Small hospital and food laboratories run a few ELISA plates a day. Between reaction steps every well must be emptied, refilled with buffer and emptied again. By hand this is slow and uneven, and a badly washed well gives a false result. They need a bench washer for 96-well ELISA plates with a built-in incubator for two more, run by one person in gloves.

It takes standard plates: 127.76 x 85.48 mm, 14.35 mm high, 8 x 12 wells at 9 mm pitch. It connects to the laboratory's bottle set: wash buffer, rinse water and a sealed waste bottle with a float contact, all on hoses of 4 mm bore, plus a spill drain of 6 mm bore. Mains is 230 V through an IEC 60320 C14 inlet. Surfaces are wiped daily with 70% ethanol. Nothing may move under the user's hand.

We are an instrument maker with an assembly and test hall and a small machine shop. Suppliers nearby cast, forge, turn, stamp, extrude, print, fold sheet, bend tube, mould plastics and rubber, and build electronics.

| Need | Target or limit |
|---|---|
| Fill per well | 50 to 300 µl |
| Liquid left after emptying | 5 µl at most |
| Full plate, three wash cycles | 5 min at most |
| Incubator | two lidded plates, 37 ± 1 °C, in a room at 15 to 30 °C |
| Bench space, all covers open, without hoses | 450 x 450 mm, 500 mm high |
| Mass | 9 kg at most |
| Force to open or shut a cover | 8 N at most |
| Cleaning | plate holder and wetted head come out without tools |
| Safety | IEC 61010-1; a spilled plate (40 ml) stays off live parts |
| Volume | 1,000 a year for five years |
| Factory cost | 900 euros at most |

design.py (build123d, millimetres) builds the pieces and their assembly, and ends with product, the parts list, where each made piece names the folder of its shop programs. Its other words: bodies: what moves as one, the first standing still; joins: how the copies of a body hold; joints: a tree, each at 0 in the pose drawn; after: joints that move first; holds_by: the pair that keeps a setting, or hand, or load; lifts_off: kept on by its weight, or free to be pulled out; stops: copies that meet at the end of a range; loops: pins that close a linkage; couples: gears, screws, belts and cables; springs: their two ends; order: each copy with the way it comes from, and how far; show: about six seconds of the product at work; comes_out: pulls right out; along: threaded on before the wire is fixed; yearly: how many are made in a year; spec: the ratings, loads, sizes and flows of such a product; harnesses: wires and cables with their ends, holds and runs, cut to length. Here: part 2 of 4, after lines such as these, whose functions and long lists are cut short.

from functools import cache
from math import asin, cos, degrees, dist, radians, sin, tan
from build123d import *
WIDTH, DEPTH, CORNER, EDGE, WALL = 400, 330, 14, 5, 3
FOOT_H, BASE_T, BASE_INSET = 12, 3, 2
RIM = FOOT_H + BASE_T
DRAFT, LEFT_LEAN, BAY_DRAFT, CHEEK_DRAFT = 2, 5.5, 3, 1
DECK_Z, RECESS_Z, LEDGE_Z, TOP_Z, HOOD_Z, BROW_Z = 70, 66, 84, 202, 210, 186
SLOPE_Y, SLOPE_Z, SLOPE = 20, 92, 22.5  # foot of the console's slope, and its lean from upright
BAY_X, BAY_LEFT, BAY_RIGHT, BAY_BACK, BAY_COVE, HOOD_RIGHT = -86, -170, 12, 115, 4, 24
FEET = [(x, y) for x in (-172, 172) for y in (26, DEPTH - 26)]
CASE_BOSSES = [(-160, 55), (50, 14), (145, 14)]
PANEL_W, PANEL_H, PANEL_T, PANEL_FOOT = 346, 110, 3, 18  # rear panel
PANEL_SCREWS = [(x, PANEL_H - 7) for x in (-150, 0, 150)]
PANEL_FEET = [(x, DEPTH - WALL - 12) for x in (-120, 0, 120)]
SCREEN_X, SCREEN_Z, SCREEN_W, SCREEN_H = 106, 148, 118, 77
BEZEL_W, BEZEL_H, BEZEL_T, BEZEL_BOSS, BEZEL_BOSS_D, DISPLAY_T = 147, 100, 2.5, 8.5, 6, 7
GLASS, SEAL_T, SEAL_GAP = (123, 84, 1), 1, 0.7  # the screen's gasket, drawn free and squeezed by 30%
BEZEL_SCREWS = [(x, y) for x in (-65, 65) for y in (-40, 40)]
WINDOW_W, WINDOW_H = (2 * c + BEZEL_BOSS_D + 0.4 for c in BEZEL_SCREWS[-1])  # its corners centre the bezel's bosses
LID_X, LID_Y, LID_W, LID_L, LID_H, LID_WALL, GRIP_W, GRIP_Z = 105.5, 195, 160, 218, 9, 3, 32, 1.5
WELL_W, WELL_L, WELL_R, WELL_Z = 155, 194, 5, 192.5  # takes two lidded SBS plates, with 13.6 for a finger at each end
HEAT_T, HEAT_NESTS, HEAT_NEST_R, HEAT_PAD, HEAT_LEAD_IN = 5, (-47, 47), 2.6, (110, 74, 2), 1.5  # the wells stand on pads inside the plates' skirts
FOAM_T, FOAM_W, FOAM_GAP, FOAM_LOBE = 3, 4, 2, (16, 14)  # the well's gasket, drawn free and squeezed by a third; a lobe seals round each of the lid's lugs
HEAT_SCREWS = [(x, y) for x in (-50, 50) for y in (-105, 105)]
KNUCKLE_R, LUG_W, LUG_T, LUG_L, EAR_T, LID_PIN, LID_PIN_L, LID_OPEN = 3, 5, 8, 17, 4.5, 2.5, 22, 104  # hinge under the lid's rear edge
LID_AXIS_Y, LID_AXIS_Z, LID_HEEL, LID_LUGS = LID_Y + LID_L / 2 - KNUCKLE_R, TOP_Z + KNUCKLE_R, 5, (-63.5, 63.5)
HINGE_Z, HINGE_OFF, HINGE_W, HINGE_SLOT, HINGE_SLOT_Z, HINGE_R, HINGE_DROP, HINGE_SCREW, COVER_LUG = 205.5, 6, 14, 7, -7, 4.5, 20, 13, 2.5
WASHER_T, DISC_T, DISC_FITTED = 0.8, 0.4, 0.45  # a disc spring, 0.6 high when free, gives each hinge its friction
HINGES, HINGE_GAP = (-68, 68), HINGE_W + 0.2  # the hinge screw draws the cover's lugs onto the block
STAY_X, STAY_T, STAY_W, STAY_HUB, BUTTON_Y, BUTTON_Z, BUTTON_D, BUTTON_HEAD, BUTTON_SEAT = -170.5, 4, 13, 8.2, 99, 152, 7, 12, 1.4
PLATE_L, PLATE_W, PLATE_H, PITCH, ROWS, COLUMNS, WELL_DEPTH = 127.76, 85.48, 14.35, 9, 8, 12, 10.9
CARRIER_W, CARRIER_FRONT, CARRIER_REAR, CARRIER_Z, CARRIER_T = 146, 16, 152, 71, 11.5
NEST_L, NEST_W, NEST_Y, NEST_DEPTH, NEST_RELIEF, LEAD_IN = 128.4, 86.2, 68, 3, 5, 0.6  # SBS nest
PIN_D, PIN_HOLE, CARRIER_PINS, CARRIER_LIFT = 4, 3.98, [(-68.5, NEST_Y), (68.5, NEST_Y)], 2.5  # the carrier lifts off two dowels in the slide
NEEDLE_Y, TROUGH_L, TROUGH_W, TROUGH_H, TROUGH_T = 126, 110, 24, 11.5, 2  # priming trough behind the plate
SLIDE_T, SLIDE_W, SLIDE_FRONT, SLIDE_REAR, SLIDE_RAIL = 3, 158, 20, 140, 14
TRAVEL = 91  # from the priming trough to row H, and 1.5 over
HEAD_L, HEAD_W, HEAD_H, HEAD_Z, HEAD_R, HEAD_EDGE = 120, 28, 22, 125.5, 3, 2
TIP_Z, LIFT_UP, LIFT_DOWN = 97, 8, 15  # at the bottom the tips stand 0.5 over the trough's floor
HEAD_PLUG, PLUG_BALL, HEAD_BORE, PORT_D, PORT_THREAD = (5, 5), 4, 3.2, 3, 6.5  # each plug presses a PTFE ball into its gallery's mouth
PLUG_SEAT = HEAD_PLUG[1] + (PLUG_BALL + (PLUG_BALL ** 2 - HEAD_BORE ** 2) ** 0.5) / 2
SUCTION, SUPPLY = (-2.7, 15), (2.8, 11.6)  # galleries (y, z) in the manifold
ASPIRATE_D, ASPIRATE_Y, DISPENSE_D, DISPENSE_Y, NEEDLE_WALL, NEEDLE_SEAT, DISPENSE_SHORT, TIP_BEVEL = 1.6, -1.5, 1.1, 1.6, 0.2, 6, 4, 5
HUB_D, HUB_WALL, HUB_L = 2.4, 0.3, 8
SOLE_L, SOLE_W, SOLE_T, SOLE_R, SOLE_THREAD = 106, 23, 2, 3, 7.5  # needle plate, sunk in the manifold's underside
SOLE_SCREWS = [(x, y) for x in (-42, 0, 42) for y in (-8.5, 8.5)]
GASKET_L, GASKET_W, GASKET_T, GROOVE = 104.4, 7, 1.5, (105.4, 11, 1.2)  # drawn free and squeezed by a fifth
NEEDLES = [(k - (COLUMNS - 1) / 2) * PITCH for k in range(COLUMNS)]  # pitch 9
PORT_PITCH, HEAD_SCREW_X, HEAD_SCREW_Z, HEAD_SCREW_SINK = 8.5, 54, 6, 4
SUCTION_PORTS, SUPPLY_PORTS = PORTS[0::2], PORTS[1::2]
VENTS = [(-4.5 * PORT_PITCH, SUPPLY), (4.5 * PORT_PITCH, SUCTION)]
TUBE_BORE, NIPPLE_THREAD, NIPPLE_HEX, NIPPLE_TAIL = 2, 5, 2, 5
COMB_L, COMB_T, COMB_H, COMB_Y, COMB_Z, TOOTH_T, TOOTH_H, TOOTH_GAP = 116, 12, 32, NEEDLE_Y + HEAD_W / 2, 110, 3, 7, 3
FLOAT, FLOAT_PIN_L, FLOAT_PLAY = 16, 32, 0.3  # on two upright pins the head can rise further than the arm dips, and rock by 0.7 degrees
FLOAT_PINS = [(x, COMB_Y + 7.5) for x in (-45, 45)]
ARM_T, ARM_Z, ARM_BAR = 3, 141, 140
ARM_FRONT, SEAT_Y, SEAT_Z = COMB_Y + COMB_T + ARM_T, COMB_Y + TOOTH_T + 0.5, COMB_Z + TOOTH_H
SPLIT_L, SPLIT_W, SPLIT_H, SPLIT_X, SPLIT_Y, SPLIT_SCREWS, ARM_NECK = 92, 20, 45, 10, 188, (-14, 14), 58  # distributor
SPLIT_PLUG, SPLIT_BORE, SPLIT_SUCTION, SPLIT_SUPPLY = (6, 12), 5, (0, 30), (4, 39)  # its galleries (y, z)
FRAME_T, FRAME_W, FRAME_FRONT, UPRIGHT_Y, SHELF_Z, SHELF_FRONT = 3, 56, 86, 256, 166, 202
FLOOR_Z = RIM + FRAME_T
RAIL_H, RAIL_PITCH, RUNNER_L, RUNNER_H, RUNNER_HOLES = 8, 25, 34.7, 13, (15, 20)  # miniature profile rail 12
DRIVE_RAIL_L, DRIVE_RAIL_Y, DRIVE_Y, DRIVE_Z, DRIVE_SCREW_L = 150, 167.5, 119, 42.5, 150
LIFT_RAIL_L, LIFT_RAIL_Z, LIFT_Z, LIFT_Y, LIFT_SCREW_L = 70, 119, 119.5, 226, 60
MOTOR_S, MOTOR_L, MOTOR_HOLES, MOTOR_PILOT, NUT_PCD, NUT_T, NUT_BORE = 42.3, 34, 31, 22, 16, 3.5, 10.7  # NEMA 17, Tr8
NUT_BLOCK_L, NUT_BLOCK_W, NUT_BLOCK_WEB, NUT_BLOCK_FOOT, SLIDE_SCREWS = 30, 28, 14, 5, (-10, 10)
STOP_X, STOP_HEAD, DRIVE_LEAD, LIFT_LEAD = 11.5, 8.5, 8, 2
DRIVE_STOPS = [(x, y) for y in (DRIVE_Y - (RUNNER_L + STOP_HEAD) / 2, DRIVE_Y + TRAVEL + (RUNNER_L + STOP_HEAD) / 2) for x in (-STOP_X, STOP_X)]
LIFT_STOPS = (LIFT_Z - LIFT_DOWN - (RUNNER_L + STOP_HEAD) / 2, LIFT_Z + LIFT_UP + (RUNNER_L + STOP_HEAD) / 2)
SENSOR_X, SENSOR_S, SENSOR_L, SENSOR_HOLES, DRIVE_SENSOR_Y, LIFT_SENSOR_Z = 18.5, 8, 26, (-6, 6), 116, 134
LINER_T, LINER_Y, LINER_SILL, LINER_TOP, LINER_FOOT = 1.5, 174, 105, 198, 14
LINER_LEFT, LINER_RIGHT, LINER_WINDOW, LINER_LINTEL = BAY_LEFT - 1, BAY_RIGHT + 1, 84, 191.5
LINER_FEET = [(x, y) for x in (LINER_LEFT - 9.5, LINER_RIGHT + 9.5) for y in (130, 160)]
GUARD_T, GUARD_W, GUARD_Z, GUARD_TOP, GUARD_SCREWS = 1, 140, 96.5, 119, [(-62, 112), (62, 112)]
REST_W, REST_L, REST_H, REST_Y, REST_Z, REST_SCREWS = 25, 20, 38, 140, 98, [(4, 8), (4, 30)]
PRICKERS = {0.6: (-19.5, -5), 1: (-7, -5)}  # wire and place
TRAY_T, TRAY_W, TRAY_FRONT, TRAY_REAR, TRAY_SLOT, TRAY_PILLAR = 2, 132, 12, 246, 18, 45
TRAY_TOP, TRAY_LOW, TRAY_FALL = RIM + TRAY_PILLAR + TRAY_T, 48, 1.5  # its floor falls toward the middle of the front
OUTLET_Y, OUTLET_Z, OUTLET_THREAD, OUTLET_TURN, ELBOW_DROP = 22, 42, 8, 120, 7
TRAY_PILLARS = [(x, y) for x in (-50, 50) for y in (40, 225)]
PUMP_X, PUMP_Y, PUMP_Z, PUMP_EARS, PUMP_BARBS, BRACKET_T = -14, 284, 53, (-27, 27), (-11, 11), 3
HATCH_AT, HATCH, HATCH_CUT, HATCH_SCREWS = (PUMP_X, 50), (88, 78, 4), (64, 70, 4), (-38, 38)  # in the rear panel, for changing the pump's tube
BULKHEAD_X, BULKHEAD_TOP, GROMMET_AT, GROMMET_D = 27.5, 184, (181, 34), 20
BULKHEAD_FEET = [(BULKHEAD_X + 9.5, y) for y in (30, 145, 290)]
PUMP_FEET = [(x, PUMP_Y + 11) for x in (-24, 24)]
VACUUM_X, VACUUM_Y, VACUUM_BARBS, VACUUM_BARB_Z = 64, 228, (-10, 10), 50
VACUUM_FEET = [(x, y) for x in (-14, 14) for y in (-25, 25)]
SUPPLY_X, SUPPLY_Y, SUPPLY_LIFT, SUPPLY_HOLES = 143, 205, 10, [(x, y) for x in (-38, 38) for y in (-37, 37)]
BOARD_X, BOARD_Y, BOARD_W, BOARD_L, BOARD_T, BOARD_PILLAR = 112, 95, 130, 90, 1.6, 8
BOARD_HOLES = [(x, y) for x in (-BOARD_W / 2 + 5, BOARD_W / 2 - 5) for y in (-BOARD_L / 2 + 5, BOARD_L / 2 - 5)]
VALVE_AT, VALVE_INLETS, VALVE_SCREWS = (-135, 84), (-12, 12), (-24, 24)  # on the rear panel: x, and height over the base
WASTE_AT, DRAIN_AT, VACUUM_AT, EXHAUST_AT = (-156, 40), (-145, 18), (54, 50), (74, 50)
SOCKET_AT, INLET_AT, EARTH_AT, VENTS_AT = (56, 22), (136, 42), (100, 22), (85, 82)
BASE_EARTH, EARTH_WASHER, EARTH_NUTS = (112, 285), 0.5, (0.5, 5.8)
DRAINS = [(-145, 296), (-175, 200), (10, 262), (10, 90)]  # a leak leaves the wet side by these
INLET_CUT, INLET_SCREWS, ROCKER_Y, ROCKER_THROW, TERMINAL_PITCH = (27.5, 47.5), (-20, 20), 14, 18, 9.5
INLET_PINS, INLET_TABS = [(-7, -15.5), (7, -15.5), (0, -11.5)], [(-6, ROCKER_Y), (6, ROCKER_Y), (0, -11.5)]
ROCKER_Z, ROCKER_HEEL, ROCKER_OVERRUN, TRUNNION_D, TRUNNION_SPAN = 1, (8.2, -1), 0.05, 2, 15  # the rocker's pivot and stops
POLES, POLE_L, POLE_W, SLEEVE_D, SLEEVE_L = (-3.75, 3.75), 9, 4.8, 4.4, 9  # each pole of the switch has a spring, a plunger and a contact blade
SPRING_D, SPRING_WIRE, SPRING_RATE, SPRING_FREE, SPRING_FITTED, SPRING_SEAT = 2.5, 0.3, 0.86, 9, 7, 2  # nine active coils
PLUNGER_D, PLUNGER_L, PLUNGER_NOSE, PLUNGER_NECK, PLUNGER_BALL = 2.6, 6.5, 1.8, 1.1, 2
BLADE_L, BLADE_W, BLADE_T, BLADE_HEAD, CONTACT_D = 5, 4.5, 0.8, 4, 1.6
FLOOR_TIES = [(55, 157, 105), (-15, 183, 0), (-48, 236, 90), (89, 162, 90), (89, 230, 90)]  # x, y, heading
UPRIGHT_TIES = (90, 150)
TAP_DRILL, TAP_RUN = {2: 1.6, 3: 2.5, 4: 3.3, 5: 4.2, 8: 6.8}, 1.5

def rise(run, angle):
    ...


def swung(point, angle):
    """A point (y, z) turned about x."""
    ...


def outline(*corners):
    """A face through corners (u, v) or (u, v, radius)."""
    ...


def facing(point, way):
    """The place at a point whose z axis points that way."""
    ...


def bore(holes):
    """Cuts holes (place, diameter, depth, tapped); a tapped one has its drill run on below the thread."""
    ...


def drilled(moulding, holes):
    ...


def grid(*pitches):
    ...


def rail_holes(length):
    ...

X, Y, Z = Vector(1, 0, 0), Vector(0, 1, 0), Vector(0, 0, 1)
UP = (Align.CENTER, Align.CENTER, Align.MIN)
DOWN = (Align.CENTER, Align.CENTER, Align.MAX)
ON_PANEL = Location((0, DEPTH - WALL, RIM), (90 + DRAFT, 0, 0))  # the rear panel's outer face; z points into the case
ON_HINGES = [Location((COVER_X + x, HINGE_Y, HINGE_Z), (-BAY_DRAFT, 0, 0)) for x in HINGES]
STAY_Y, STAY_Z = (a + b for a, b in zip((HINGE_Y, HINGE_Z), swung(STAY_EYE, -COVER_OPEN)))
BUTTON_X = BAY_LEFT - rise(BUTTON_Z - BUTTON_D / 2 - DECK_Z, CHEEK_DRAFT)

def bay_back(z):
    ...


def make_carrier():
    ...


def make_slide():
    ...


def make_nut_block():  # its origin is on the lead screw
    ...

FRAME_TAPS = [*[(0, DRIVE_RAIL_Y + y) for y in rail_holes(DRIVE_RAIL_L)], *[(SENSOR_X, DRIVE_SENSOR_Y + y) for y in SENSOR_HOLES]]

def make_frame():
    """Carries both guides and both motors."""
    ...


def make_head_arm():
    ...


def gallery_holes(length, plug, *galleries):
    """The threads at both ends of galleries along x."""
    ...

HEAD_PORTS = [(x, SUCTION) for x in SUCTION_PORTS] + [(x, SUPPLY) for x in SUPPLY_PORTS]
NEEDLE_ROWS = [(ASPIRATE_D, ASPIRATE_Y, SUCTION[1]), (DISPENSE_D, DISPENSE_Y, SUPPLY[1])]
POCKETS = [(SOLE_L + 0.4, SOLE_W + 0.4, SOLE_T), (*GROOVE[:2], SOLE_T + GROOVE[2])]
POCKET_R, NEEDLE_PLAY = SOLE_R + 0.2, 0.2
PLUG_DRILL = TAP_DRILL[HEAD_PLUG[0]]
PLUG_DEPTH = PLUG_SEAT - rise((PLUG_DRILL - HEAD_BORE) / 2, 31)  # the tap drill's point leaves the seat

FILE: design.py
@cache
def make_manifold():
    with BuildPart() as manifold:
        with BuildSketch():
            RectangleRounded(HEAD_L, HEAD_W, HEAD_R)
        extrude(amount=HEAD_H)
        fillet(manifold.edges().group_by(Axis.Z)[-1], HEAD_EDGE)
        fillet(manifold.edges().group_by(Axis.Z)[0], HEAD_EDGE / 2)
        with BuildSketch(Plane.YZ):
            with Locations(SUCTION, SUPPLY):
                Circle(HEAD_BORE / 2)
        extrude(amount=HEAD_L / 2, both=True, mode=Mode.SUBTRACT)
        for at, d, depth, _ in gallery_holes(HEAD_L, HEAD_PLUG, SUCTION, SUPPLY):
            bore([(at, d, depth, False), (at, PLUG_DRILL, PLUG_DEPTH, False)])
            with Locations(at * Pos(0, 0, -PLUG_DEPTH)):
                Cone(HEAD_BORE / 2, PLUG_DRILL / 2, PLUG_SEAT - PLUG_DEPTH, align=DOWN, mode=Mode.SUBTRACT)
        for x, (y, z) in HEAD_PORTS + VENTS:
            with Locations((x, y, HEAD_H)):
                Hole(PORT_D / 2, PORT_THREAD)
                Hole(TAP_DRILL[PORT_D] / 2, HEAD_H - z)
        for length, width, depth in POCKETS:  # for the needle plate and its gasket
            with BuildSketch():
                RectangleRounded(length, width, POCKET_R)
            extrude(amount=depth, mode=Mode.SUBTRACT)
        bore([(facing((x, y, SOLE_T), -Z), 3, SOLE_THREAD, True) for x, y in SOLE_SCREWS])
        for d, y, z in NEEDLE_ROWS:
            with Locations(*[(x, y) for x in NEEDLES]):
                Cylinder((d + NEEDLE_PLAY) / 2, z, align=UP, mode=Mode.SUBTRACT)
        with Locations(*[facing((x, -HEAD_W / 2, HEAD_SCREW_Z), -Y) for x in (-HEAD_SCREW_X, HEAD_SCREW_X)]):
            CounterBoreHole(1.6, 3, HEAD_SCREW_SINK)
    return manifold.part


def needle_plate_blank():
    with BuildPart() as plate:
        with BuildSketch():
            RectangleRounded(SOLE_L, SOLE_W, SOLE_R)
            with Locations(*SOLE_SCREWS):
                Circle(1.6, mode=Mode.SUBTRACT)
        extrude(amount=SOLE_T)
    return plate.part


def needle_holes():
    return [(Pos(x, y, SOLE_T), round(d + 0.05, 2), SOLE_T + 1, False) for d, y, _ in NEEDLE_ROWS for x in NEEDLES]


def make_needle_plate():
    return drilled(needle_plate_blank(), needle_holes())


def make_needle_gasket():
    with BuildPart() as gasket:
        with BuildSketch():
            RectangleRounded(GASKET_L, GASKET_W, 2)
            for d, y in ((ASPIRATE_D, ASPIRATE_Y), (DISPENSE_D + 0.4, DISPENSE_Y)):
                with Locations(*[(x, y) for x in NEEDLES]):
                    Circle(d / 2, mode=Mode.SUBTRACT)
        extrude(amount=GASKET_T)
    return gasket.part


def make_needle(d, length, bevel=0):
    with BuildPart() as needle:
        Cylinder(d / 2, length, align=UP)
        Hole(d / 2 - NEEDLE_WALL)
        if bevel:  # so that the tip can't seal on a well's floor and lift the plate
            split(bisect_by=Plane(Location((0, 0, rise(d / 2, bevel) + 0.01), (0, -bevel, 0))))
    return needle.part


ASPIRATE_L = HEAD_Z + NEEDLE_SEAT - TIP_Z
SPLIT_PORTS = [(x, SPLIT_SUCTION) for x in SUCTION_PORTS] + [(x, SPLIT_SUPPLY) for x in SUPPLY_PORTS]


def make_aspirate_needle():  # twelve, one for each column of the plate
    return make_needle(ASPIRATE_D, ASPIRATE_L, TIP_BEVEL)


def make_dispense_needle():
    return make_needle(DISPENSE_D, ASPIRATE_L - DISPENSE_SHORT)


def make_needle_hub():
    """Stiffens an aspirate needle at its root."""
    return make_ring(HUB_D, HUB_D - 2 * HUB_WALL, HUB_L)


def split_feet():
    return [(facing((x, 0, 0), -Z), 3, 9, True) for x in SPLIT_SCREWS]


def make_distributor():
    """Splits the supply and the suction hose into four tubes each."""
    with BuildPart() as block:
        Box(SPLIT_L, SPLIT_W, SPLIT_H, align=UP)
        with BuildSketch(Plane.YZ):
            with Locations(SPLIT_SUCTION, SPLIT_SUPPLY):
                Circle(SPLIT_BORE / 2)
        extrude(amount=SPLIT_L / 2, both=True, mode=Mode.SUBTRACT)
        bore(gallery_holes(SPLIT_L, SPLIT_PLUG, SPLIT_SUCTION, SPLIT_SUPPLY))
        for x, (y, z) in SPLIT_PORTS:
            with Locations(facing((x, -SPLIT_W / 2, z), -Y)):
                Hole(PORT_D / 2, PORT_THREAD)
                Hole(TAP_DRILL[PORT_D] / 2, SPLIT_W / 2 + y)
        bore(split_feet())
    return block.part


def comb_holes():
    return [*[(facing((x, y, SEAT_Z), -Z), PIN_D + FLOAT_PLAY, COMB_H - 5, False) for x, y in FLOAT_PINS],
            *[(facing((x, COMB_Y, HEAD_Z + HEAD_SCREW_Z), -Y), 3, 7.5, True) for x in (-HEAD_SCREW_X, HEAD_SCREW_X)]]


def make_comb():
    """Carries the manifold and slides on the arm's pins; its teeth shed the needles' splashes."""
    with BuildPart() as comb:
        with Locations((0, COMB_Y + COMB_T / 2, COMB_Z)):
            Box(COMB_L, COMB_T, COMB_H, align=UP)
            with Locations((0, TOOTH_T)):
                Box(COMB_L, COMB_T, TOOTH_H, align=UP, mode=Mode.SUBTRACT)
            with GridLocations(PITCH, 0, COLUMNS - 1, 1):
                Box(TOOTH_GAP, COMB_T, TOOTH_H, align=UP, mode=Mode.SUBTRACT)
        bore(comb_holes())
    return comb.part


def make_bay_wall():
    t, left, right = LINER_T, LINER_LEFT, LINER_RIGHT
    front, bend = bay_back(DECK_Z) + WALL + 1, LINER_Y - 2 * t
    with BuildPart() as wall:
        with BuildSketch(Plane.XZ.offset(-front)):  # the two sides stand on feet
            for x, s in ((left, -1), (right, 1)):
                add(outline((x, LINER_TOP), (x, RIM, 2 * t), (x + s * LINER_FOOT, RIM), (x + s * LINER_FOOT, RIM + t), (x + s * t, RIM + t, t), (x + s * t, LINER_TOP)))
        extrude(amount=front - bend + 2)
        with BuildSketch(Plane.XY.offset(LINER_SILL)):  # the carrier passes under the back
            add(outline((left, bend - 2), (left, LINER_Y, t), (right, LINER_Y, t), (right, bend - 2), (right + t, bend - 2), (right + t, LINER_Y + t, 2 * t), (left - t, LINER_Y + t, 2 * t), (left - t, bend - 2)))
        extrude(amount=LINER_TOP - LINER_SILL)
        split(bisect_by=Plane((0, front, DECK_Z), z_dir=(0, 1, -rise(1, BAY_DRAFT))))
        with BuildSketch(Plane.XZ.offset(-LINER_Y)):
            with Locations((BAY_X + SPLIT_X, DECK_Z)):  # window for the head's arm and tubes
                RectangleRounded(LINER_WINDOW, 2 * (LINER_LINTEL - DECK_Z), 3)
            with Locations(*[(BAY_X + x, z) for x, z in GUARD_SCREWS]):
                Circle(1.15)
        extrude(amount=-t, mode=Mode.SUBTRACT)
        with Locations(*[facing((right, REST_Y + y, REST_Z + z), -X) for y, z in REST_SCREWS]):
            Cylinder(1.6, t, align=DOWN, mode=Mode.SUBTRACT)
        with Locations(*[(x, y, RIM) for x, y in LINER_FEET]):
            Cylinder(1.7, t, align=UP, mode=Mode.SUBTRACT)
    return wall.part


def make_bulkhead():
    """Parts the liquids from the board and the mains; it is bedded in silicone on the base."""
    t, x, heel, rear = LINER_T, BULKHEAD_X, DEPTH - WALL - PANEL_FOOT - 1, DEPTH - WALL - PANEL_T - 1
    with BuildPart() as wall:
        with BuildSketch(Plane.XZ):
            add(outline((x, BULKHEAD_TOP), (x, RIM, 2 * t), (x + LINER_FOOT, RIM), (x + LINER_FOOT, RIM + t), (x + t, RIM + t, t), (x + t, BULKHEAD_TOP)))
        extrude(amount=-DEPTH)
        with BuildSketch(Plane.YZ):
            add(outline((6, RIM), (heel, RIM), (heel, RIM + 4), (rear, RIM + 4, 3), (rear - rise(BULKHEAD_TOP - RIM, DRAFT), BULKHEAD_TOP, 3),
                        (30 + rise(BULKHEAD_TOP - SLOPE_Z, SLOPE), BULKHEAD_TOP, 3), (30, SLOPE_Z, 3), (30, 50, 3), (6, 50, 3)))
            with Locations(GROMMET_AT):
                Circle(GROMMET_D / 2, mode=Mode.SUBTRACT)
        extrude(amount=WIDTH, mode=Mode.INTERSECT)
        with Locations(*[(u, v, RIM) for u, v in BULKHEAD_FEET]):
            Cylinder(1.7, t, align=UP, mode=Mode.SUBTRACT)
    return wall.part


def make_guard():
    t, y = GUARD_T, LINER_Y
    with BuildPart() as guard:
        with BuildSketch(Plane.YZ):
            add(outline((y, GUARD_TOP), (y - t, GUARD_TOP), (y - t, GUARD_Z + t, t), (y - 8, GUARD_Z + t), (y - 8, GUARD_Z), (y, GUARD_Z, 2 * t)))
        extrude(amount=GUARD_W / 2, both=True)
        with Locations(*[facing((x, y, z), Y) for x, z in GUARD_SCREWS]):
            Cylinder(1.6, t, align=DOWN, mode=Mode.SUBTRACT)
    return guard.part


def rest_holes():
    """The prickers' holes are drilled from both ends."""
    return [*[(facing((x, y, z), way), 2.3, REST_H / 2 + 1, False) for x, y in PRICKERS.values() for z, way in ((REST_H, Z), (0, -Z))], *[(facing((0, y, z), X), 2.3, 9, False) for y, z in REST_SCREWS]]


def make_pin_rest():
    """Keeps the two prickers with which blocked needles are cleared."""
    with BuildPart() as rest:
        with Locations((-REST_W / 2, 0)):
            Box(REST_W, REST_L, REST_H, align=UP)
        bore(rest_holes())
    return rest.part


def tray_slot(t):
    """The slot in which the nut block runs, t wider all round."""
    return Pos(0, DRIVE_Y + TRAVEL / 2) * RectangleRounded(TRAY_SLOT + 2 * t, TRAVEL + NUT_BLOCK_L + 12 + 2 * t, 2 + t, mode=Mode.PRIVATE)


@cache
def tray_hull(t):
    """The closed form of the drip tray (t = 0), or the room in it. Behind the deck it spans the whole bay."""
    left, right, half = LINER_LEFT - BAY_X + 0.5, LINER_RIGHT - BAY_X - 0.5, TRAY_W / 2
    with BuildPart() as hull:
        with BuildSketch(Plane.XY.offset(TRAY_TOP)):
            add(outline(*[(x, y, 8) for x, y in ((-half, TRAY_FRONT), (half, TRAY_FRONT), (half, 70), (right, 100), (right, TRAY_REAR), (left, TRAY_REAR), (left, 100), (-half, 82))]))
            if t:
                offset(amount=-t)
        extrude(amount=-20, taper=DRAFT)
        for s in (-1, 1):
            split(bisect_by=Plane((0, TRAY_FRONT, TRAY_LOW + t), z_dir=(s * rise(1, TRAY_FALL / 2), -rise(1, TRAY_FALL), 1)))
        with BuildSketch(Plane.XY.offset(TRAY_TOP)):
            add(tray_slot(t))
        extrude(amount=-20, taper=-DRAFT, mode=Mode.SUBTRACT)
        with Locations(*[(x, y, TRAY_TOP - TRAY_T + t) for x, y in TRAY_PILLARS]):  # the screws sit on domes, above the liquid
            Cone(5 + t, 4 + t, 20, align=DOWN, mode=Mode.SUBTRACT)
    return hull.part


def tray_moulding():
    with BuildPart() as tray:
        add(tray_hull(0))
        with Locations((0, OUTLET_Y, OUTLET_Z)):
            Cone(7, 7.2, 8, align=UP)
            Cone(3.3, 3.2, 10, align=UP, mode=Mode.SUBTRACT)
        add(tray_hull(TRAY_T), mode=Mode.SUBTRACT)
        with BuildSketch(Plane.XY.offset(TRAY_TOP)):  # the slot's collar stands higher than the rim
            add(tray_slot(TRAY_T))
            add(tray_slot(0), mode=Mode.SUBTRACT)
        extrude(amount=2.5)
        with Locations(*[(x, y, TRAY_TOP) for x, y in TRAY_PILLARS]):
            Hole(1.9)
    return tray.part


def tray_holes():
    return [(facing((0, OUTLET_Y, OUTLET_Z), -Z), OUTLET_THREAD, 12, True)]


def make_drip_tray():
    return drilled(tray_moulding(), tray_holes())


BASE_TAPS = [*[(BAY_X + x, y) for x, y in TRAY_PILLARS], *[(BOARD_X + x, BOARD_Y + y) for x, y in BOARD_HOLES], *LINER_FEET, *BULKHEAD_FEET]
BASE_SCREWS = [*PANEL_FEET, *[(PUMP_X + x, y) for x, y in PUMP_FEET], *[(VACUUM_X + x, VACUUM_Y + y) for x, y in VACUUM_FEET]]
FRAME_SCREWS = [(BAY_X + x, y) for x, y in DRIVE_STOPS]
SUPPLY_SCREWS = [(SUPPLY_X + x, SUPPLY_Y + y) for x, y in SUPPLY_HOLES]


def make_base():
    with BuildPart() as base:
        with BuildSketch():
            with Locations((0, DEPTH / 2)):
                RectangleRounded(WIDTH - 2 * BASE_INSET, DEPTH - 2 * BASE_INSET, CORNER - BASE_INSET)
            # Clinch nuts, threads, screws, the earth stud and the tips of the rail's screws, drains
            for d, places in ((6.4, FEET + FRAME_SCREWS), (3, BASE_TAPS), (3.4, CASE_BOSSES + BASE_SCREWS + SUPPLY_SCREWS), (4.3, [BASE_EARTH] + [(BAY_X + x, y) for x, y in FRAME_TAPS]), (8, DRAINS)):
                with Locations(*places):
                    Circle(d / 2, mode=Mode.SUBTRACT)
            with Locations((BOARD_X, BOARD_Y)):  # air comes in under the board
                with GridLocations(12, 0, 8, 1):
                    SlotOverall(56, 4, rotation=90, mode=Mode.SUBTRACT)
        extrude(amount=BASE_T)
    return base.part


def make_rear_panel():
    t, y, lean = PANEL_T, DEPTH - WALL, swung((0, PANEL_H), DRAFT)
    inside = t / cos(radians(DRAFT)) + rise(t, DRAFT)
    with BuildPart() as panel:
        with BuildSketch(Plane.YZ):
            add(outline((y - PANEL_FOOT, RIM), (y, RIM, 2 * t), (y + lean[0], RIM + lean[1]), (y + lean[0] - t * cos(radians(DRAFT)), RIM + lean[1] - t * sin(radians(DRAFT))), (y - inside, RIM + t, t), (y - PANEL_FOOT, RIM + t)))
        extrude(amount=PANEL_W / 2, both=True)
        with BuildSketch(Plane(ON_PANEL)):
            with Locations(INLET_AT):  # IEC C14 inlet with switch and fuse
                RectangleRounded(*INLET_CUT, 2)
            for d, places in ((3, PANEL_SCREWS + [(INLET_AT[0] + x, INLET_AT[1]) for x in INLET_SCREWS]), (8.2, (WASTE_AT, VACUUM_AT, EXHAUST_AT)), (10.2, [DRAIN_AT]), (12.2, [SOCKET_AT]), (4.3, [EARTH_AT]),
                              (8.2, [(VALVE_AT[0] + x, VALVE_AT[1]) for x in VALVE_INLETS]), (3.4, [(VALVE_AT[0] + x, VALVE_AT[1]) for x in VALVE_SCREWS])):
                with Locations(*places):
                    Circle(d / 2)
            with Locations(HATCH_AT):
                RectangleRounded(*HATCH_CUT)
                with Locations(*[(x, 0) for x in HATCH_SCREWS]):
                    Circle(1.5)
            with Locations(VENTS_AT):
                with GridLocations(8, 0, 12, 1):
                    SlotOverall(20, 3.5, rotation=90)
        extrude(amount=t + 0.5, both=True, mode=Mode.SUBTRACT)
        with Locations(*[(x, y, RIM) for x, y in PANEL_FEET]):
            Cylinder(1.5, t, align=UP, mode=Mode.SUBTRACT)
    return panel.part


def make_hatch():
    with BuildPart() as hatch:
        with BuildSketch():
            RectangleRounded(*HATCH)
            with Locations(*[(x, 0) for x in HATCH_SCREWS]):
                Circle(1.7, mode=Mode.SUBTRACT)
        extrude(amount=LINER_T)
    return hatch.part


def make_pump_bracket():
    t, y, top = BRACKET_T, PUMP_Y, PUMP_Z + 28
    with BuildPart() as bracket:
        with BuildSketch(Plane.YZ):
            add(outline((y - t, top), (y - t, RIM, 2 * t), (y + 18, RIM), (y + 18, RIM + t), (y, RIM + t, t), (y, top)))
        extrude(amount=PUMP_EARS[1] + 6, both=True)
        with BuildSketch(Plane.XZ.offset(-y)):
            with Locations((0, PUMP_Z)):
                RectangleRounded(MOTOR_S + 1.2, MOTOR_S + 1.2, 3)
            with Locations(*[(x, PUMP_Z) for x in PUMP_EARS]):
                Circle(1.5)
        extrude(amount=t, mode=Mode.SUBTRACT)
        with Locations(*[(x, y, RIM) for x, y in PUMP_FEET]):
            Cylinder(1.5, t, align=UP, mode=Mode.SUBTRACT)
    return bracket.part


def heat_plate_blank():
    with BuildPart() as plate:
        with BuildSketch():
            RectangleRounded(WELL_W + 2 * FOAM_W, 2 * HEAT_SCREWS[-1][1] + 16, 6)
        extrude(amount=HEAT_T)
    return plate.part


def heat_plate_holes():
    return [(Pos(x, y, HEAT_T), 3.4, HEAT_T + 2, False) for x, y in HEAT_SCREWS + [(x, LID_AXIS_Y - LID_Y) for x in LID_LUGS]]


def make_heat_plate():
    """Two SBS nests: each is a groove for the plate's skirt, round a pad."""
    with BuildPart() as plate:
        add(heat_plate_blank())
        for y in HEAT_NESTS:
            with BuildSketch(Plane((0, y, HEAT_T))):
                RectangleRounded(NEST_L, NEST_W, HEAT_NEST_R)
                RectangleRounded(*HEAT_PAD, mode=Mode.SUBTRACT)
            extrude(amount=-NEST_DEPTH, mode=Mode.SUBTRACT)
        chamfer([edge for face in plate.faces().group_by(Axis.Z)[-1] for wire in face.inner_wires() for edge in wire.edges()], HEAT_LEAD_IN)
        bore(heat_plate_holes())
    return plate.part


def make_well_gasket():
    """Keeps a spill in the incubator off the electrics below."""
    with BuildPart() as gasket:
        with BuildSketch():
            RectangleRounded(WELL_W + 2 * FOAM_W, WELL_L + 2 * FOAM_W, WELL_R + FOAM_W)
            with Locations(*[(x, LID_AXIS_Y - LID_Y) for x in LID_LUGS]):
                Rectangle(*FOAM_LOBE)
                Rectangle(LUG_T + 0.5, LUG_W + 0.4, mode=Mode.SUBTRACT)
            RectangleRounded(WELL_W, WELL_L, WELL_R, mode=Mode.SUBTRACT)
        extrude(amount=FOAM_T)
    return gasket.part


def make_board():
    with BuildPart() as board:
        with BuildSketch():
            Rectangle(BOARD_W, BOARD_L)
            with Locations(*BOARD_HOLES):
                Circle(1.6, mode=Mode.SUBTRACT)
        extrude(amount=BOARD_T)
    return board.part


# Bought parts
def make_screw(d, length, kind="cap"):
    """Socket cap (ISO 4762), button (ISO 7380), countersunk (ISO 10642), set (ISO 4026) or tapping screw."""
    head = {"cap": {2: 3.8, 3: 5.5, 4: 7, 5: 8.5}.get(d), "button": 1.9 * d, "sunk": 2.24 * d, "set": d, "tapping": 1.9 * d}[kind] / 2
    top = {"cap": d, "button": 0.55 * d, "sunk": 0, "set": 0, "tapping": 0.83 * d}[kind]
    tip = [(0.1 * d, -length), (d / 2, 0.8 * d - length)] if kind == "tapping" else [(0.38 * d, -length), (d / 2, 0.12 * d - length)]
    crown = {"cap": [(d / 2, 0), (head, 0), (head, 0.9 * d), (head - 0.08 * d, top)], "sunk": [(d / 2, -0.62 * d), (head, 0)], "set": [(head, 0)]}.get(kind, [(d / 2, 0), (head, 0), (head, 0.35 * top), (0.6 * head, top)])
    with BuildPart() as screw:
        with BuildSketch(Plane.XZ):
            add(outline((0, -length), *tip, *crown, (0, top)))
        revolve()
        with BuildSketch(Plane.XY.offset(top)):
            if kind == "tapping":
                Rectangle(0.9 * d, 0.2 * d)
                Rectangle(0.2 * d, 0.9 * d)
            else:
                RegularPolygon({"cap": 0.4, "set": 0.25}.get(kind, 0.32) * d, 6, major_radius=False)
        extrude(amount=-0.4 * d, mode=Mode.SUBTRACT)
    return screw.part


def make_ring(outer, hole, height):
    """Washer, spacer or insert; without a hole, a pin or magnet."""
    with BuildPart() as ring:
        Cylinder(outer / 2, height, align=UP)
        if hole:
            Hole(hole / 2)
        else:
            chamfer(ring.edges().filter_by(GeomType.CIRCLE), 0.2)
    return ring.part


def make_nut(flats, hole, height):
    with BuildPart() as nut:
        with BuildSketch():
            RegularPolygon(flats / 2, 6, major_radius=False)
            Circle(hole / 2, mode=Mode.SUBTRACT)
        extrude(amount=height)
    return nut.part


def make_disc_spring():
    with BuildPart() as disc:
        with BuildSketch(Plane.XZ):
            add(outline((4, 0), (4, DISC_T), (1.6, DISC_FITTED), (1.6, DISC_FITTED - DISC_T)))
        revolve()
    return disc.part


def make_ball(d):
    with BuildPart() as ball:
        Sphere(d / 2)
    return ball.part


def make_insert():
    with BuildPart() as insert:
        Cylinder(2, 6, align=DOWN)
        Hole(1.5)
    return insert.part


def make_clinch_nut():
    with BuildPart() as nut:
        Cylinder(4.35, 2, align=UP)
        Cylinder(3.2, 0.9, align=DOWN)
        Hole(2.5)
    return nut.part


def make_pillar(height):
    """Hexagon standoff M3, male-female; the male end points down."""
    with BuildPart() as pillar:
        with BuildSketch():
            RegularPolygon(2.75, 6, major_radius=False)
        extrude(amount=height)
        Cylinder(1.5, 6, align=DOWN)
        with Locations((0, 0, height)):
            Hole(1.5, 6)
    return pillar.part


def make_foot():
    with BuildPart() as foot:
        Cone(10.5, 12.5, FOOT_H, align=DOWN)
        fillet(foot.edges().group_by(Axis.Z)[0], 1.3)
        with Locations(facing((0, 0, -FOOT_H), -Z)):
            CounterBoreHole(2.65, 5.5, FOOT_H - 3.4)
    return foot.part


def barb(hose, start, length, nut=False):
    """Adds a tail along z whose crest is 1.2 x the hose's bore."""
    with Locations((0, 0, start)):
        if nut:  # the cap nut that clamps the hose is drawn as one with the fitting
            add(make_ring(hose + 4, hose + 2, length))
        Cylinder(hose / 2, length, align=UP)
    with Locations((0, 0, start + length)):
        Cone(0.6 * hose, hose / 2, length / 2, align=DOWN)


def make_barb(thread, screwed, flats, hose=0, length=0, nut=False):
    """A screw-in fitting; without a hose, a plug."""
    with BuildPart() as fitting:
        with BuildSketch():
            RegularPolygon(flats / 2, 6, major_radius=False)
        extrude(amount=NIPPLE_HEX)
        Cylinder(thread / 2, screwed, align=DOWN)
        if hose:
            barb(hose, NIPPLE_HEX, length, nut)
            Hole(0.375 * hose)
    return fitting.part


def make_elbow():
    """Its thread points up from z = 0, its tail along x."""
    with BuildPart() as elbow:
        Box(12, 12, ELBOW_DROP + 5, align=DOWN)
        Cylinder(OUTLET_THREAD / 2, 8, align=UP)
        with Locations(facing((0, 0, -ELBOW_DROP), X)):
            barb(6, 6, 10)
        with Locations(facing((0, 0, -ELBOW_DROP), X), Pos(0, 0, -ELBOW_DROP - 2.5)):
            Cylinder(2.25, 20, align=UP, mode=Mode.SUBTRACT)
    return elbow.part


def make_port(thread, hose):
    """Bulkhead union; the flange lies outside the panel."""
    with BuildPart() as port:
        with BuildSketch():
            RegularPolygon(thread / 2 + 2, 6, major_radius=False)
        extrude(amount=-3)
        Cylinder(thread / 2, thread, align=UP)
        barb(hose, thread, 10)
        with Locations(Rot(180, 0, 0)):
            barb(hose, 3, 10)
        Hole(0.375 * hose)
    return port.part


def make_grommet():
    with BuildPart() as grommet:
        Cylinder(GROMMET_D / 2, LINER_T, align=UP)
        with Locations((0, 0, -2), (0, 0, LINER_T)):
            Cylinder(12.5, 2, align=UP)
        Hole(7.5)
    return grommet.part


def make_rail(length):
    with BuildPart() as rail:
        Box(length, 12, RAIL_H, align=UP)
        with Locations((0, -6, 5), (0, 6, 5)):
            Box(length, 2, 1.6, mode=Mode.SUBTRACT)
        with Locations(*[(x, 0, RAIL_H) for x in rail_holes(length)]):
            CounterBoreHole(1.75, 3, 4.5)
    return rail.part


def make_runner():
    with BuildPart() as runner:
        with Locations((0, 0, RUNNER_H)):
            Box(RUNNER_L, 27, RUNNER_H - 3, align=DOWN)
            with GridLocations(*RUNNER_HOLES, 2, 2):
                Hole(1.5, 3.5)
        Box(RUNNER_L, 12.1, RAIL_H + 0.05, align=UP, mode=Mode.SUBTRACT)
        with Locations((0, -6, 5), (0, 6, 5)):  # the balls
            Box(RUNNER_L, 1.8, 1.5)
    return runner.part


def motor_body():
    with BuildPart() as body:
        Box(MOTOR_S, MOTOR_S, MOTOR_L, align=DOWN)
        chamfer(body.edges().filter_by(Axis.Z), 4.5)
    return body.part


def make_motor():
    with BuildPart() as motor:
        add(motor_body())
        with GridLocations(MOTOR_HOLES, MOTOR_HOLES, 2, 2):
            Hole(1.5, 4.5)
        Cylinder(MOTOR_PILOT / 2, 2, align=UP)
        Hole(4.05, 7)
    return motor.part


def make_lead_screw(length):  # one piece with the motor's rotor, which isn't drawn
    with BuildPart() as screw:
        with Locations((0, 0, -6.8)):
            Cylinder(4, length + 6.8, align=UP)
        chamfer(screw.edges().group_by(Axis.Z)[-1], 0.8)
    return screw.part


def make_lead_nut():
    with BuildPart() as nut:
        Cylinder(11, NUT_T, align=UP)
        with PolarLocations(NUT_PCD / 2, 4):
            Hole(1.75)
        with Locations((0, 0, -10)):
            Cylinder(5.1, 15, align=UP)
        Hole(4.05)
    return nut.part

def make_sensor():
    with BuildPart() as sensor:
        Box(SENSOR_L, SENSOR_S, SENSOR_S, align=UP)
        with Locations(*[(x, 0) for x in SENSOR_HOLES]):
            Hole(1.6)
    return sensor.part


def make_dispense_pump():
    """Its flange lies on z = 0, the motor behind, the roller head in front, the two tails toward -y."""
    with BuildPart() as pump:
        add(motor_body())
        with BuildSketch():
            SlotCenterToCenter(2 * PUMP_EARS[1], 10)
            Circle(22)
            with Locations(*[(x, 0) for x in PUMP_EARS]):
                Circle(1.7, mode=Mode.SUBTRACT)
        extrude(amount=3)
        Cylinder(22, 24, align=UP)
        with Locations(*[Location((x, 0, 14), (90, 0, 0)) for x in PUMP_BARBS]):
            Cylinder(4, 25, align=UP)
            barb(4, 25, 10, nut=True)
    return pump.part


def make_vacuum_pump():
    with BuildPart() as pump:
        with Locations((0, 0, 8)):
            Box(38, 62, 3, align=UP)
            with Locations((0, 22, 0)):
                Box(34, 30, 52, align=UP)
        with Locations(facing((0, 7, 26), -Y)):
            Cylinder(16, 48, align=UP)
        with Locations(*[facing((x, 37, VACUUM_BARB_Z), Y) for x in VACUUM_BARBS]):
            barb(4, 0, 10)
        with Locations(*VACUUM_FEET):  # rubber mounts
            Cylinder(5, 8, align=UP)
            Cylinder(1.5, 4, align=UP, mode=Mode.SUBTRACT)
    return pump.part


def make_valves():
    """Two solenoid valves on one block: wash and rinse come in through the panel, and leave at +x."""
    with BuildPart() as valves:
        Box(58, 16, 20, align=UP)
        with Locations(*[(x, 0) for x in VALVE_SCREWS]):
            Cylinder(1.5, 6, align=UP, mode=Mode.SUBTRACT)
        for x in VALVE_INLETS:
            with Locations(facing((x, 8, 11), Y)):
                Cylinder(9, 26, align=UP)
            with Locations(facing((x, 0, 0), -Z)):
                Cylinder(3.75, 4, align=UP)
                barb(4, 4, 10)
        with Locations(facing((29, 0, 12), X)):
            barb(4, 0, 10)
    return valves.part


def make_power_supply():
    """Its five terminals face +y."""
    with BuildPart() as supply:
        Box(97, 99, 30, align=UP)
        with Locations((0, 41, 17)):
            Box(97, 17, 13, align=UP, mode=Mode.SUBTRACT)
            with GridLocations(TERMINAL_PITCH, 0, 6, 1):
                Box(1.5, 17, 6, align=UP)
        with Locations((0, -8.5, 30)):
            with GridLocations(12, 0, 6, 1):
                Box(4, 60, 2, mode=Mode.SUBTRACT)
        with Locations(*SUPPLY_HOLES):
            Cylinder(1.5, 4, align=UP, mode=Mode.SUBTRACT)
    return supply.part


ROCKER_TILT, PLUNGER_REACH = ROCKER_THROW / 2, SPRING_FITTED - SPRING_SEAT + PLUNGER_L
BLADE_TILT = degrees(asin(PLUNGER_REACH * sin(radians(ROCKER_TILT)) / BLADE_L))
BLADE_DROP = PLUNGER_REACH * cos(radians(ROCKER_TILT)) + BLADE_L * cos(radians(BLADE_TILT))


def make_inlet():
    """IEC C14 inlet, sold linked to its fuse drawer and two-pole switch; the panel's outside is z = 0."""
    with BuildPart() as inlet:
        with BuildSketch():
            RectangleRounded(31, 51.5, 2)
            SlotOverall(50, 10)
        extrude(amount=3)
        with BuildSketch():
            RectangleRounded(INLET_CUT[0] - 0.4, INLET_CUT[1] - 0.4, 2.3)
        extrude(amount=-24)
        with BuildSketch(Plane.XY.offset(3)):
            add(outline((-12.3, -21.8), (12.3, -21.8), (12.3, -10.2), (7.3, -5.2), (-7.3, -5.2), (-12.3, -10.2)))
        extrude(amount=-16.5, mode=Mode.SUBTRACT)
        with Locations(*[(x, y, -14) for x, y in INLET_PINS]):
            Box(2, 4, 15.5, align=UP)
        with Locations(*[(x, y, -24) for x, y in INLET_TABS]):
            Box(0.8, 4.8, 8, align=DOWN)
        with Locations((0, ROCKER_Y, ROCKER_Z)):
            Cylinder(TRUNNION_D / 2, TRUNNION_SPAN + 0.4, rotation=(90, 0, 0), mode=Mode.SUBTRACT)
            with Locations((0, 0, swung(ROCKER_HEEL, -ROCKER_TILT)[1] - ROCKER_OVERRUN)):  # the well's floor stops the rocker
                Box(19.2, 13, 9, align=UP, mode=Mode.SUBTRACT)
        for y in POLES:
            foot = Pos(0, ROCKER_Y + y, ROCKER_Z - BLADE_DROP)
            with BuildSketch(Plane(foot * Rot(90, 0, 0))):  # a pole's chamber; the blade stands in the groove of its terminal
                add(outline((0, 0), (1, 1), (POLE_L / 2, 1), (POLE_L / 2, BLADE_DROP), (-POLE_L / 2, BLADE_DROP), (-POLE_L / 2, 1), (-1, 1)))
            extrude(amount=POLE_W / 2, both=True, mode=Mode.SUBTRACT)
            with Locations(*[foot * Rot(0, s * BLADE_TILT, 0) * facing((s * BLADE_HEAD / 2, 0, BLADE_L), s * X) for s in (-1, 1)]):  # fixed contact and rest, in one with the body
                Cylinder(CONTACT_D / 2, 2, align=UP)
        with BuildSketch(Plane.XY.offset(3)):
            Rectangle(24, 8)
            Rectangle(23, 7, mode=Mode.SUBTRACT)
        extrude(amount=-1.5, mode=Mode.SUBTRACT)
        with Locations(*[(x, 0, 3) for x in INLET_SCREWS]):
            CounterSinkHole(1.7, 3.4, counter_sink_angle=90)
    return inlet.part


def make_rocker():
    """It turns on two trunnions; a sleeve for each pole holds the spring and guides the plunger."""
    with BuildPart() as rocker:
        with BuildSketch(Plane.XZ):
            add(outline((-8.8, 5.2), (0, 3.8), (8.8, 5.2), ROCKER_HEEL, (-ROCKER_HEEL[0], ROCKER_HEEL[1])))
        extrude(amount=6.3, both=True)
        Cylinder(TRUNNION_D / 2 - 0.03, TRUNNION_SPAN, rotation=(90, 0, 0))
        with Locations(*[(0, y) for y in POLES]):
            Cylinder(SLEEVE_D / 2, SLEEVE_L, align=DOWN)
            with Locations((0, 0, SPRING_SEAT)):
                Cylinder(PLUNGER_D / 2 + 0.05, SPRING_SEAT + SLEEVE_L, align=DOWN, mode=Mode.SUBTRACT)
    return rocker.part


def make_plunger():
    """Its ball end, about the origin, sits greased in the blade's cradle."""
    with BuildPart() as plunger:
        Sphere(PLUNGER_BALL / 2)
        Cylinder(PLUNGER_NECK / 2, PLUNGER_NOSE, align=UP)
        with Locations((0, 0, PLUNGER_NOSE)):
            Cylinder(PLUNGER_D / 2, PLUNGER_L - PLUNGER_NOSE, align=UP)
    return plunger.part


def make_contact_blade():
    """It rocks on its foot; past the middle, the sprung plunger throws it onto the fixed contact or the rest."""
    side = [(BLADE_T / 2, 1.5), (BLADE_T / 2, BLADE_L / 2), (BLADE_HEAD / 2, BLADE_L - 0.8), (BLADE_HEAD / 2, BLADE_L + 0.4)]
    with BuildPart() as blade:
        with BuildSketch(Plane.XZ):
            add(outline((0, 0), *side, *[(-x, z) for x, z in reversed(side)]))
            with Locations((0, BLADE_L)):
                Circle(PLUNGER_BALL / 2 + 0.02, mode=Mode.SUBTRACT)
        extrude(amount=BLADE_W / 2, both=True)
    return blade.part


def make_socket():
    """GX12; its flange lies inside the panel, on z = 0."""
    with BuildPart() as socket:
        Cylinder(7.5, 2, align=UP)
        with Locations((0, 0, -9.5)):
            Cylinder(6, 16, align=UP)
            Cylinder(4.8, 7.5, align=UP, mode=Mode.SUBTRACT)
        with Locations((-2.7, 0, -8), (2.7, 0, -8)):
            Cylinder(0.5, 18, align=UP)
    return socket.part


def make_display():
    with BuildPart() as display:
        with Locations((0, 0, -WALL)):
            Box(BEZEL_W + 3, WINDOW_H + 8, DISPLAY_T, align=DOWN)
            Box(SCREEN_W - 8, SCREEN_H - 8, 11, align=DOWN)
            with Locations(*BEZEL_SCREWS):
                CounterBoreHole(1.6, 3.2, BEZEL_BOSS - SEAL_GAP - WALL)
            Box(*GLASS[:2], WALL - GLASS[2], align=UP)
    return display.part


def make_block(length, width, height):
    with BuildPart() as block:
        Box(length, width, height, align=DOWN)
    return block.part


def make_pricker(wire):
    """Its wire is longer than a needle."""
    with BuildPart() as pricker:
        Cylinder(2.5, 9, align=UP)
        fillet(pricker.edges().group_by(Axis.Z)[-1], 0.8)
        Cylinder(wire / 2, REST_H, align=DOWN)
    return pricker.part


def make_tie_mount():
    with BuildPart() as mount:
        Box(16, 16, 1.2, align=UP)
        Box(7, 7, 4.2, align=UP)
        with Locations((0, 0, 1.2)):
            Box(4, 7, 1.6, align=UP, mode=Mode.SUBTRACT)
    return mount.part


def make_microplate():
    """SBS plate, wells 96."""
    with BuildPart() as plate:
        for shrink, height, mode in ((0, 2.4, Mode.ADD), (3.4, PLATE_H, Mode.ADD), (5.6, PLATE_H - 1, Mode.SUBTRACT)):
            with BuildSketch():
                RectangleRounded(PLATE_L - shrink, PLATE_W - shrink, 3.2 - shrink / 3)
            extrude(amount=height, mode=mode)
        for d, depth, mode in ((8.2, WELL_DEPTH + 1, Mode.ADD), (6.6, WELL_DEPTH, Mode.SUBTRACT)):
            with BuildSketch(Plane.XY.offset(PLATE_H)):
                with GridLocations(PITCH, PITCH, COLUMNS, ROWS):
                    Circle(d / 2)
            extrude(amount=-depth, mode=mode)
    return plate.part


# Where the sub-assemblies stand
BAY = Pos(BAY_X, 0, 0)
ON_HEAD, ON_SPLIT = Pos(BAY_X, NEEDLE_Y, HEAD_Z), Pos(BAY_X + SPLIT_X, SPLIT_Y, ARM_Z)
ON_FLOOR = Location((BAY_X, 0, FLOOR_Z), (0, 0, 90))  # x runs along the carrier's guide
ON_UPRIGHT = Plane((BAY_X, UPRIGHT_Y, 0), Z, -Y).location  # x runs along the head's guide
ON_MOTORS = [Plane((BAY_X, UPRIGHT_Y + FRAME_T, DRIVE_Z), X, -Y).location, Plane((BAY_X, LIFT_Y, SHELF_Z + FRAME_T), X, -Z).location]
ON_NUTS = [Plane((BAY_X, DRIVE_Y + NUT_BLOCK_L / 2, DRIVE_Z), Z, Y).location, Pos(BAY_X, LIFT_Y, ARM_Z)]
ON_SENSORS = [ON_FLOOR * Pos(DRIVE_SENSOR_Y, -SENSOR_X), ON_UPRIGHT * Pos(LIFT_SENSOR_Z, -SENSOR_X)]
ON_PUMP = Plane((PUMP_X, PUMP_Y, PUMP_Z), X, Y).location
ON_ELBOW = BAY * Location((0, OUTLET_Y, OUTLET_Z), (0, 0, OUTLET_TURN))
ON_BARBS = [ON_SPLIT * facing((s * SPLIT_L / 2, *gallery), s * X) for s, gallery in ((-1, SPLIT_SUCTION), (1, SPLIT_SUPPLY))]
ON_NIPPLES = [ON_HEAD * Pos(x, y, HEAD_H) for x, (y, z) in HEAD_PORTS]
ON_SPLIT_NIPPLES = [ON_SPLIT * facing((x, -SPLIT_W / 2, z), -Y) for x, (y, z) in SPLIT_PORTS]
ON_REST, ON_HATCH = Pos(LINER_RIGHT, REST_Y, REST_Z), ON_PANEL * Pos(*HATCH_AT, -LINER_T)
ON_INLET = ON_PANEL * Location(INLET_AT + (0,), (0, 180, 0))
ON_ROCKER = ON_INLET * Location((0, ROCKER_Y, ROCKER_Z), (0, -ROCKER_TILT, 0))
ON_PLUNGERS = [ON_ROCKER * Pos(0, y, -PLUNGER_REACH) for y in POLES]
ON_BLADES = [ON_INLET * Location((0, ROCKER_Y + y, ROCKER_Z - BLADE_DROP), (0, BLADE_TILT, 0)) for y in POLES]
ON_STAY = Plane((STAY_X, STAY_Y, STAY_Z), (0, BUTTON_Y - STAY_Y, BUTTON_Z - STAY_Z), X).location
ON_BUTTON = facing((BUTTON_X, BUTTON_Y, BUTTON_Z), X)
ON_HINGE_PINS = [at * facing((HINGE_GAP / 2 + COVER_LUG, 0, 0), X) for at in ON_HINGES]
ON_HEATER = Pos(LID_X, LID_Y, WELL_Z - FOAM_GAP - HEAT_T)
ON_STUDS = [ON_PANEL * Pos(*EARTH_AT, PANEL_T), Pos(*BASE_EARTH, RIM)]
ON_TIES = [Location((x, y, RIM), (0, 0, a)) for x, y, a in FLOOR_TIES] + [Plane((BAY_X + 16, UPRIGHT_Y + FRAME_T, z), Z, Y).location for z in UPRIGHT_TIES]
ON_VALVES, ON_VACUUM, ON_SUPPLY = ON_PANEL * Pos(*VALVE_AT, PANEL_T), Pos(VACUUM_X, VACUUM_Y, RIM), Pos(SUPPLY_X, SUPPLY_Y, RIM + SUPPLY_LIFT)
PORTS_AT = (WASTE_AT, VACUUM_AT, EXHAUST_AT)
FLIP = Rot(180, 0, 0)

if __name__ == "__main__":
    cap = {n: make_screw(3, n) for n in (6, 8, 10, 12, 25, 30)}
    button = {n: make_screw(3, n, "button") for n in (6, 8, 16)}
    tapping = {n: make_screw(2.9, n, "tapping") for n in (6.5, 9.5, 13)}
    nipple = make_barb(PORT_D, NIPPLE_THREAD, 6, TUBE_BORE, NIPPLE_TAIL)
    assembly = Compound(children=[
        Pos(0, 0, FOOT_H) * make_base(),  # Base-1
        *[Pos(x, y, RIM) * make_clinch_nut() for x, y in FEET],  # Clinch nut
        *[Pos(x, y, FOOT_H) * make_foot() for x, y in FEET],  # Foot
        *[Pos(x, y, FOOT_H - 3.4) * FLIP * make_screw(5, 10, "button") for x, y in FEET],  # Foot screw
        BAY * make_frame(),  # Drive frame-1
        *[Pos(x, y, FOOT_H) * FLIP * make_clinch_nut() for x, y in FRAME_SCREWS],  # Frame nut
        *[Pos(x, y, FLOOR_Z) * make_screw(5, 8) for x, y in FRAME_SCREWS],  # Frame screw
        ON_FLOOR * Pos(DRIVE_RAIL_Y, 0) * make_rail(DRIVE_RAIL_L),  # Carrier rail-1
        ON_FLOOR * Pos(DRIVE_Y, 0) * make_runner(),  # Carrier runner-1
        ON_UPRIGHT * Pos(LIFT_RAIL_Z, 0) * make_rail(LIFT_RAIL_L),  # Head rail-1
        ON_UPRIGHT * Pos(LIFT_Z, 0) * make_runner(),  # Head runner-1
        *[at * Pos(mid + u, 0, RAIL_H - 4.5) * cap[8] for at, mid, length in ((ON_FLOOR, DRIVE_RAIL_Y, DRIVE_RAIL_L), (ON_UPRIGHT, LIFT_RAIL_Z, LIFT_RAIL_L)) for u in rail_holes(length)],  # Rail screw
        *[ON_UPRIGHT * Pos(z, STOP_X) * make_screw(5, 10) for z in LIFT_STOPS],  # Stop screw
        *[ON_UPRIGHT * Pos(z, STOP_X, -FRAME_T) * FLIP * make_nut(8, 5, 6.2) for z in LIFT_STOPS],  # Stop nut
        *[at * make_sensor() for at in ON_SENSORS],  # Home sensor
        *[at * Pos(u, 0, SENSOR_S) * cap[12] for at in ON_SENSORS for u in SENSOR_HOLES],  # Sensor screw
        ON_MOTORS[0] * make_motor(),  # Carrier motor-1
        ON_MOTORS[0] * make_lead_screw(DRIVE_SCREW_L),  # Carrier lead screw-1
        ON_MOTORS[1] * make_motor(),  # Head motor-1
        ON_MOTORS[1] * make_lead_screw(LIFT_SCREW_L),  # Head lead screw-1
        *[at * Pos(u, v, FRAME_T) * cap[6] for at in ON_MOTORS for u, v in grid(MOTOR_HOLES, MOTOR_HOLES)],  # Motor screw
        ON_NUTS[0] * make_lead_nut(),  # Carrier nut-1
        ON_NUTS[1] * make_lead_nut(),  # Head nut-1
        *[ON_NUTS[0] * Pos(s * NUT_PCD / 2, 0, NUT_T) * cap[10] for s in (-1, 1)],  # Carrier nut screw
        *[ON_NUTS[1] * Pos(s * NUT_PCD / 2, 0, NUT_T) * cap[8] for s in (-1, 1)],  # Head nut screw
        Pos(BAY_X, DRIVE_Y, DRIVE_Z) * make_nut_block(),  # Nut block-1
        *[ON_FLOOR * Pos(DRIVE_Y + u, v, RUNNER_H + NUT_BLOCK_FOOT) * cap[8] for u, v in grid(*RUNNER_HOLES)],  # Nut block screw
        BAY * make_head_arm(),  # Head arm-1
        *[BAY * Pos(x, y, SEAT_Z - ARM_T) * make_ring(PIN_D, 0, FLOAT_PIN_L) for x, y in FLOAT_PINS],  # Head pin
        *[ON_UPRIGHT * Pos(LIFT_Z + u, v, RUNNER_H + ARM_T) * cap[6] for u, v in grid(*RUNNER_HOLES)],  # Arm screw
        *[BAY * Pos(x, y, RIM) * make_pillar(TRAY_PILLAR) for x, y in TRAY_PILLARS],  # Tray pillar
        BAY * make_drip_tray(),  # Drip tray-1
        ON_ELBOW * make_elbow(),  # Drain elbow-1
        *[BAY * Pos(x, y, TRAY_TOP) * button[6] for x, y in TRAY_PILLARS],  # Tray screw
        make_bay_wall(),  # Bay wall-1
        make_bulkhead(),  # Bulkhead-1
        facing((BULKHEAD_X, *GROMMET_AT), X) * make_grommet(),  # Grommet-1
        *[Pos(x, y, RIM + LINER_T) * button[6] for x, y in LINER_FEET + BULKHEAD_FEET],  # Wall screw
        BAY * make_guard(),  # Splash guard-1
        *[BAY * facing((x, LINER_Y - GUARD_T, z), -Y) * tapping[6.5] for x, z in GUARD_SCREWS],  # Guard screw
        ON_REST * make_pin_rest(),  # Pricker rest-1
        *[ON_REST * facing((LINER_T, y, z), X) * tapping[9.5] for y, z in REST_SCREWS],  # Rest screw
        ON_REST * Pos(*PRICKERS[0.6], REST_H) * make_pricker(0.6),  # Pricker-1
        ON_REST * Pos(*PRICKERS[1], REST_H) * make_pricker(1),  # Thick pricker-1
        BAY * make_slide(),  # Slide-1
        *[BAY * Pos(x, y, CARRIER_Z - SLIDE_T) * make_ring(PIN_D, 0, 6) for x, y in CARRIER_PINS],  # Carrier pin
        *[BAY * Pos(0, DRIVE_Y + y, CARRIER_Z) * make_screw(3, 10, "sunk") for y in SLIDE_SCREWS],  # Slide screw
        BAY * make_carrier(),  # Carrier-1
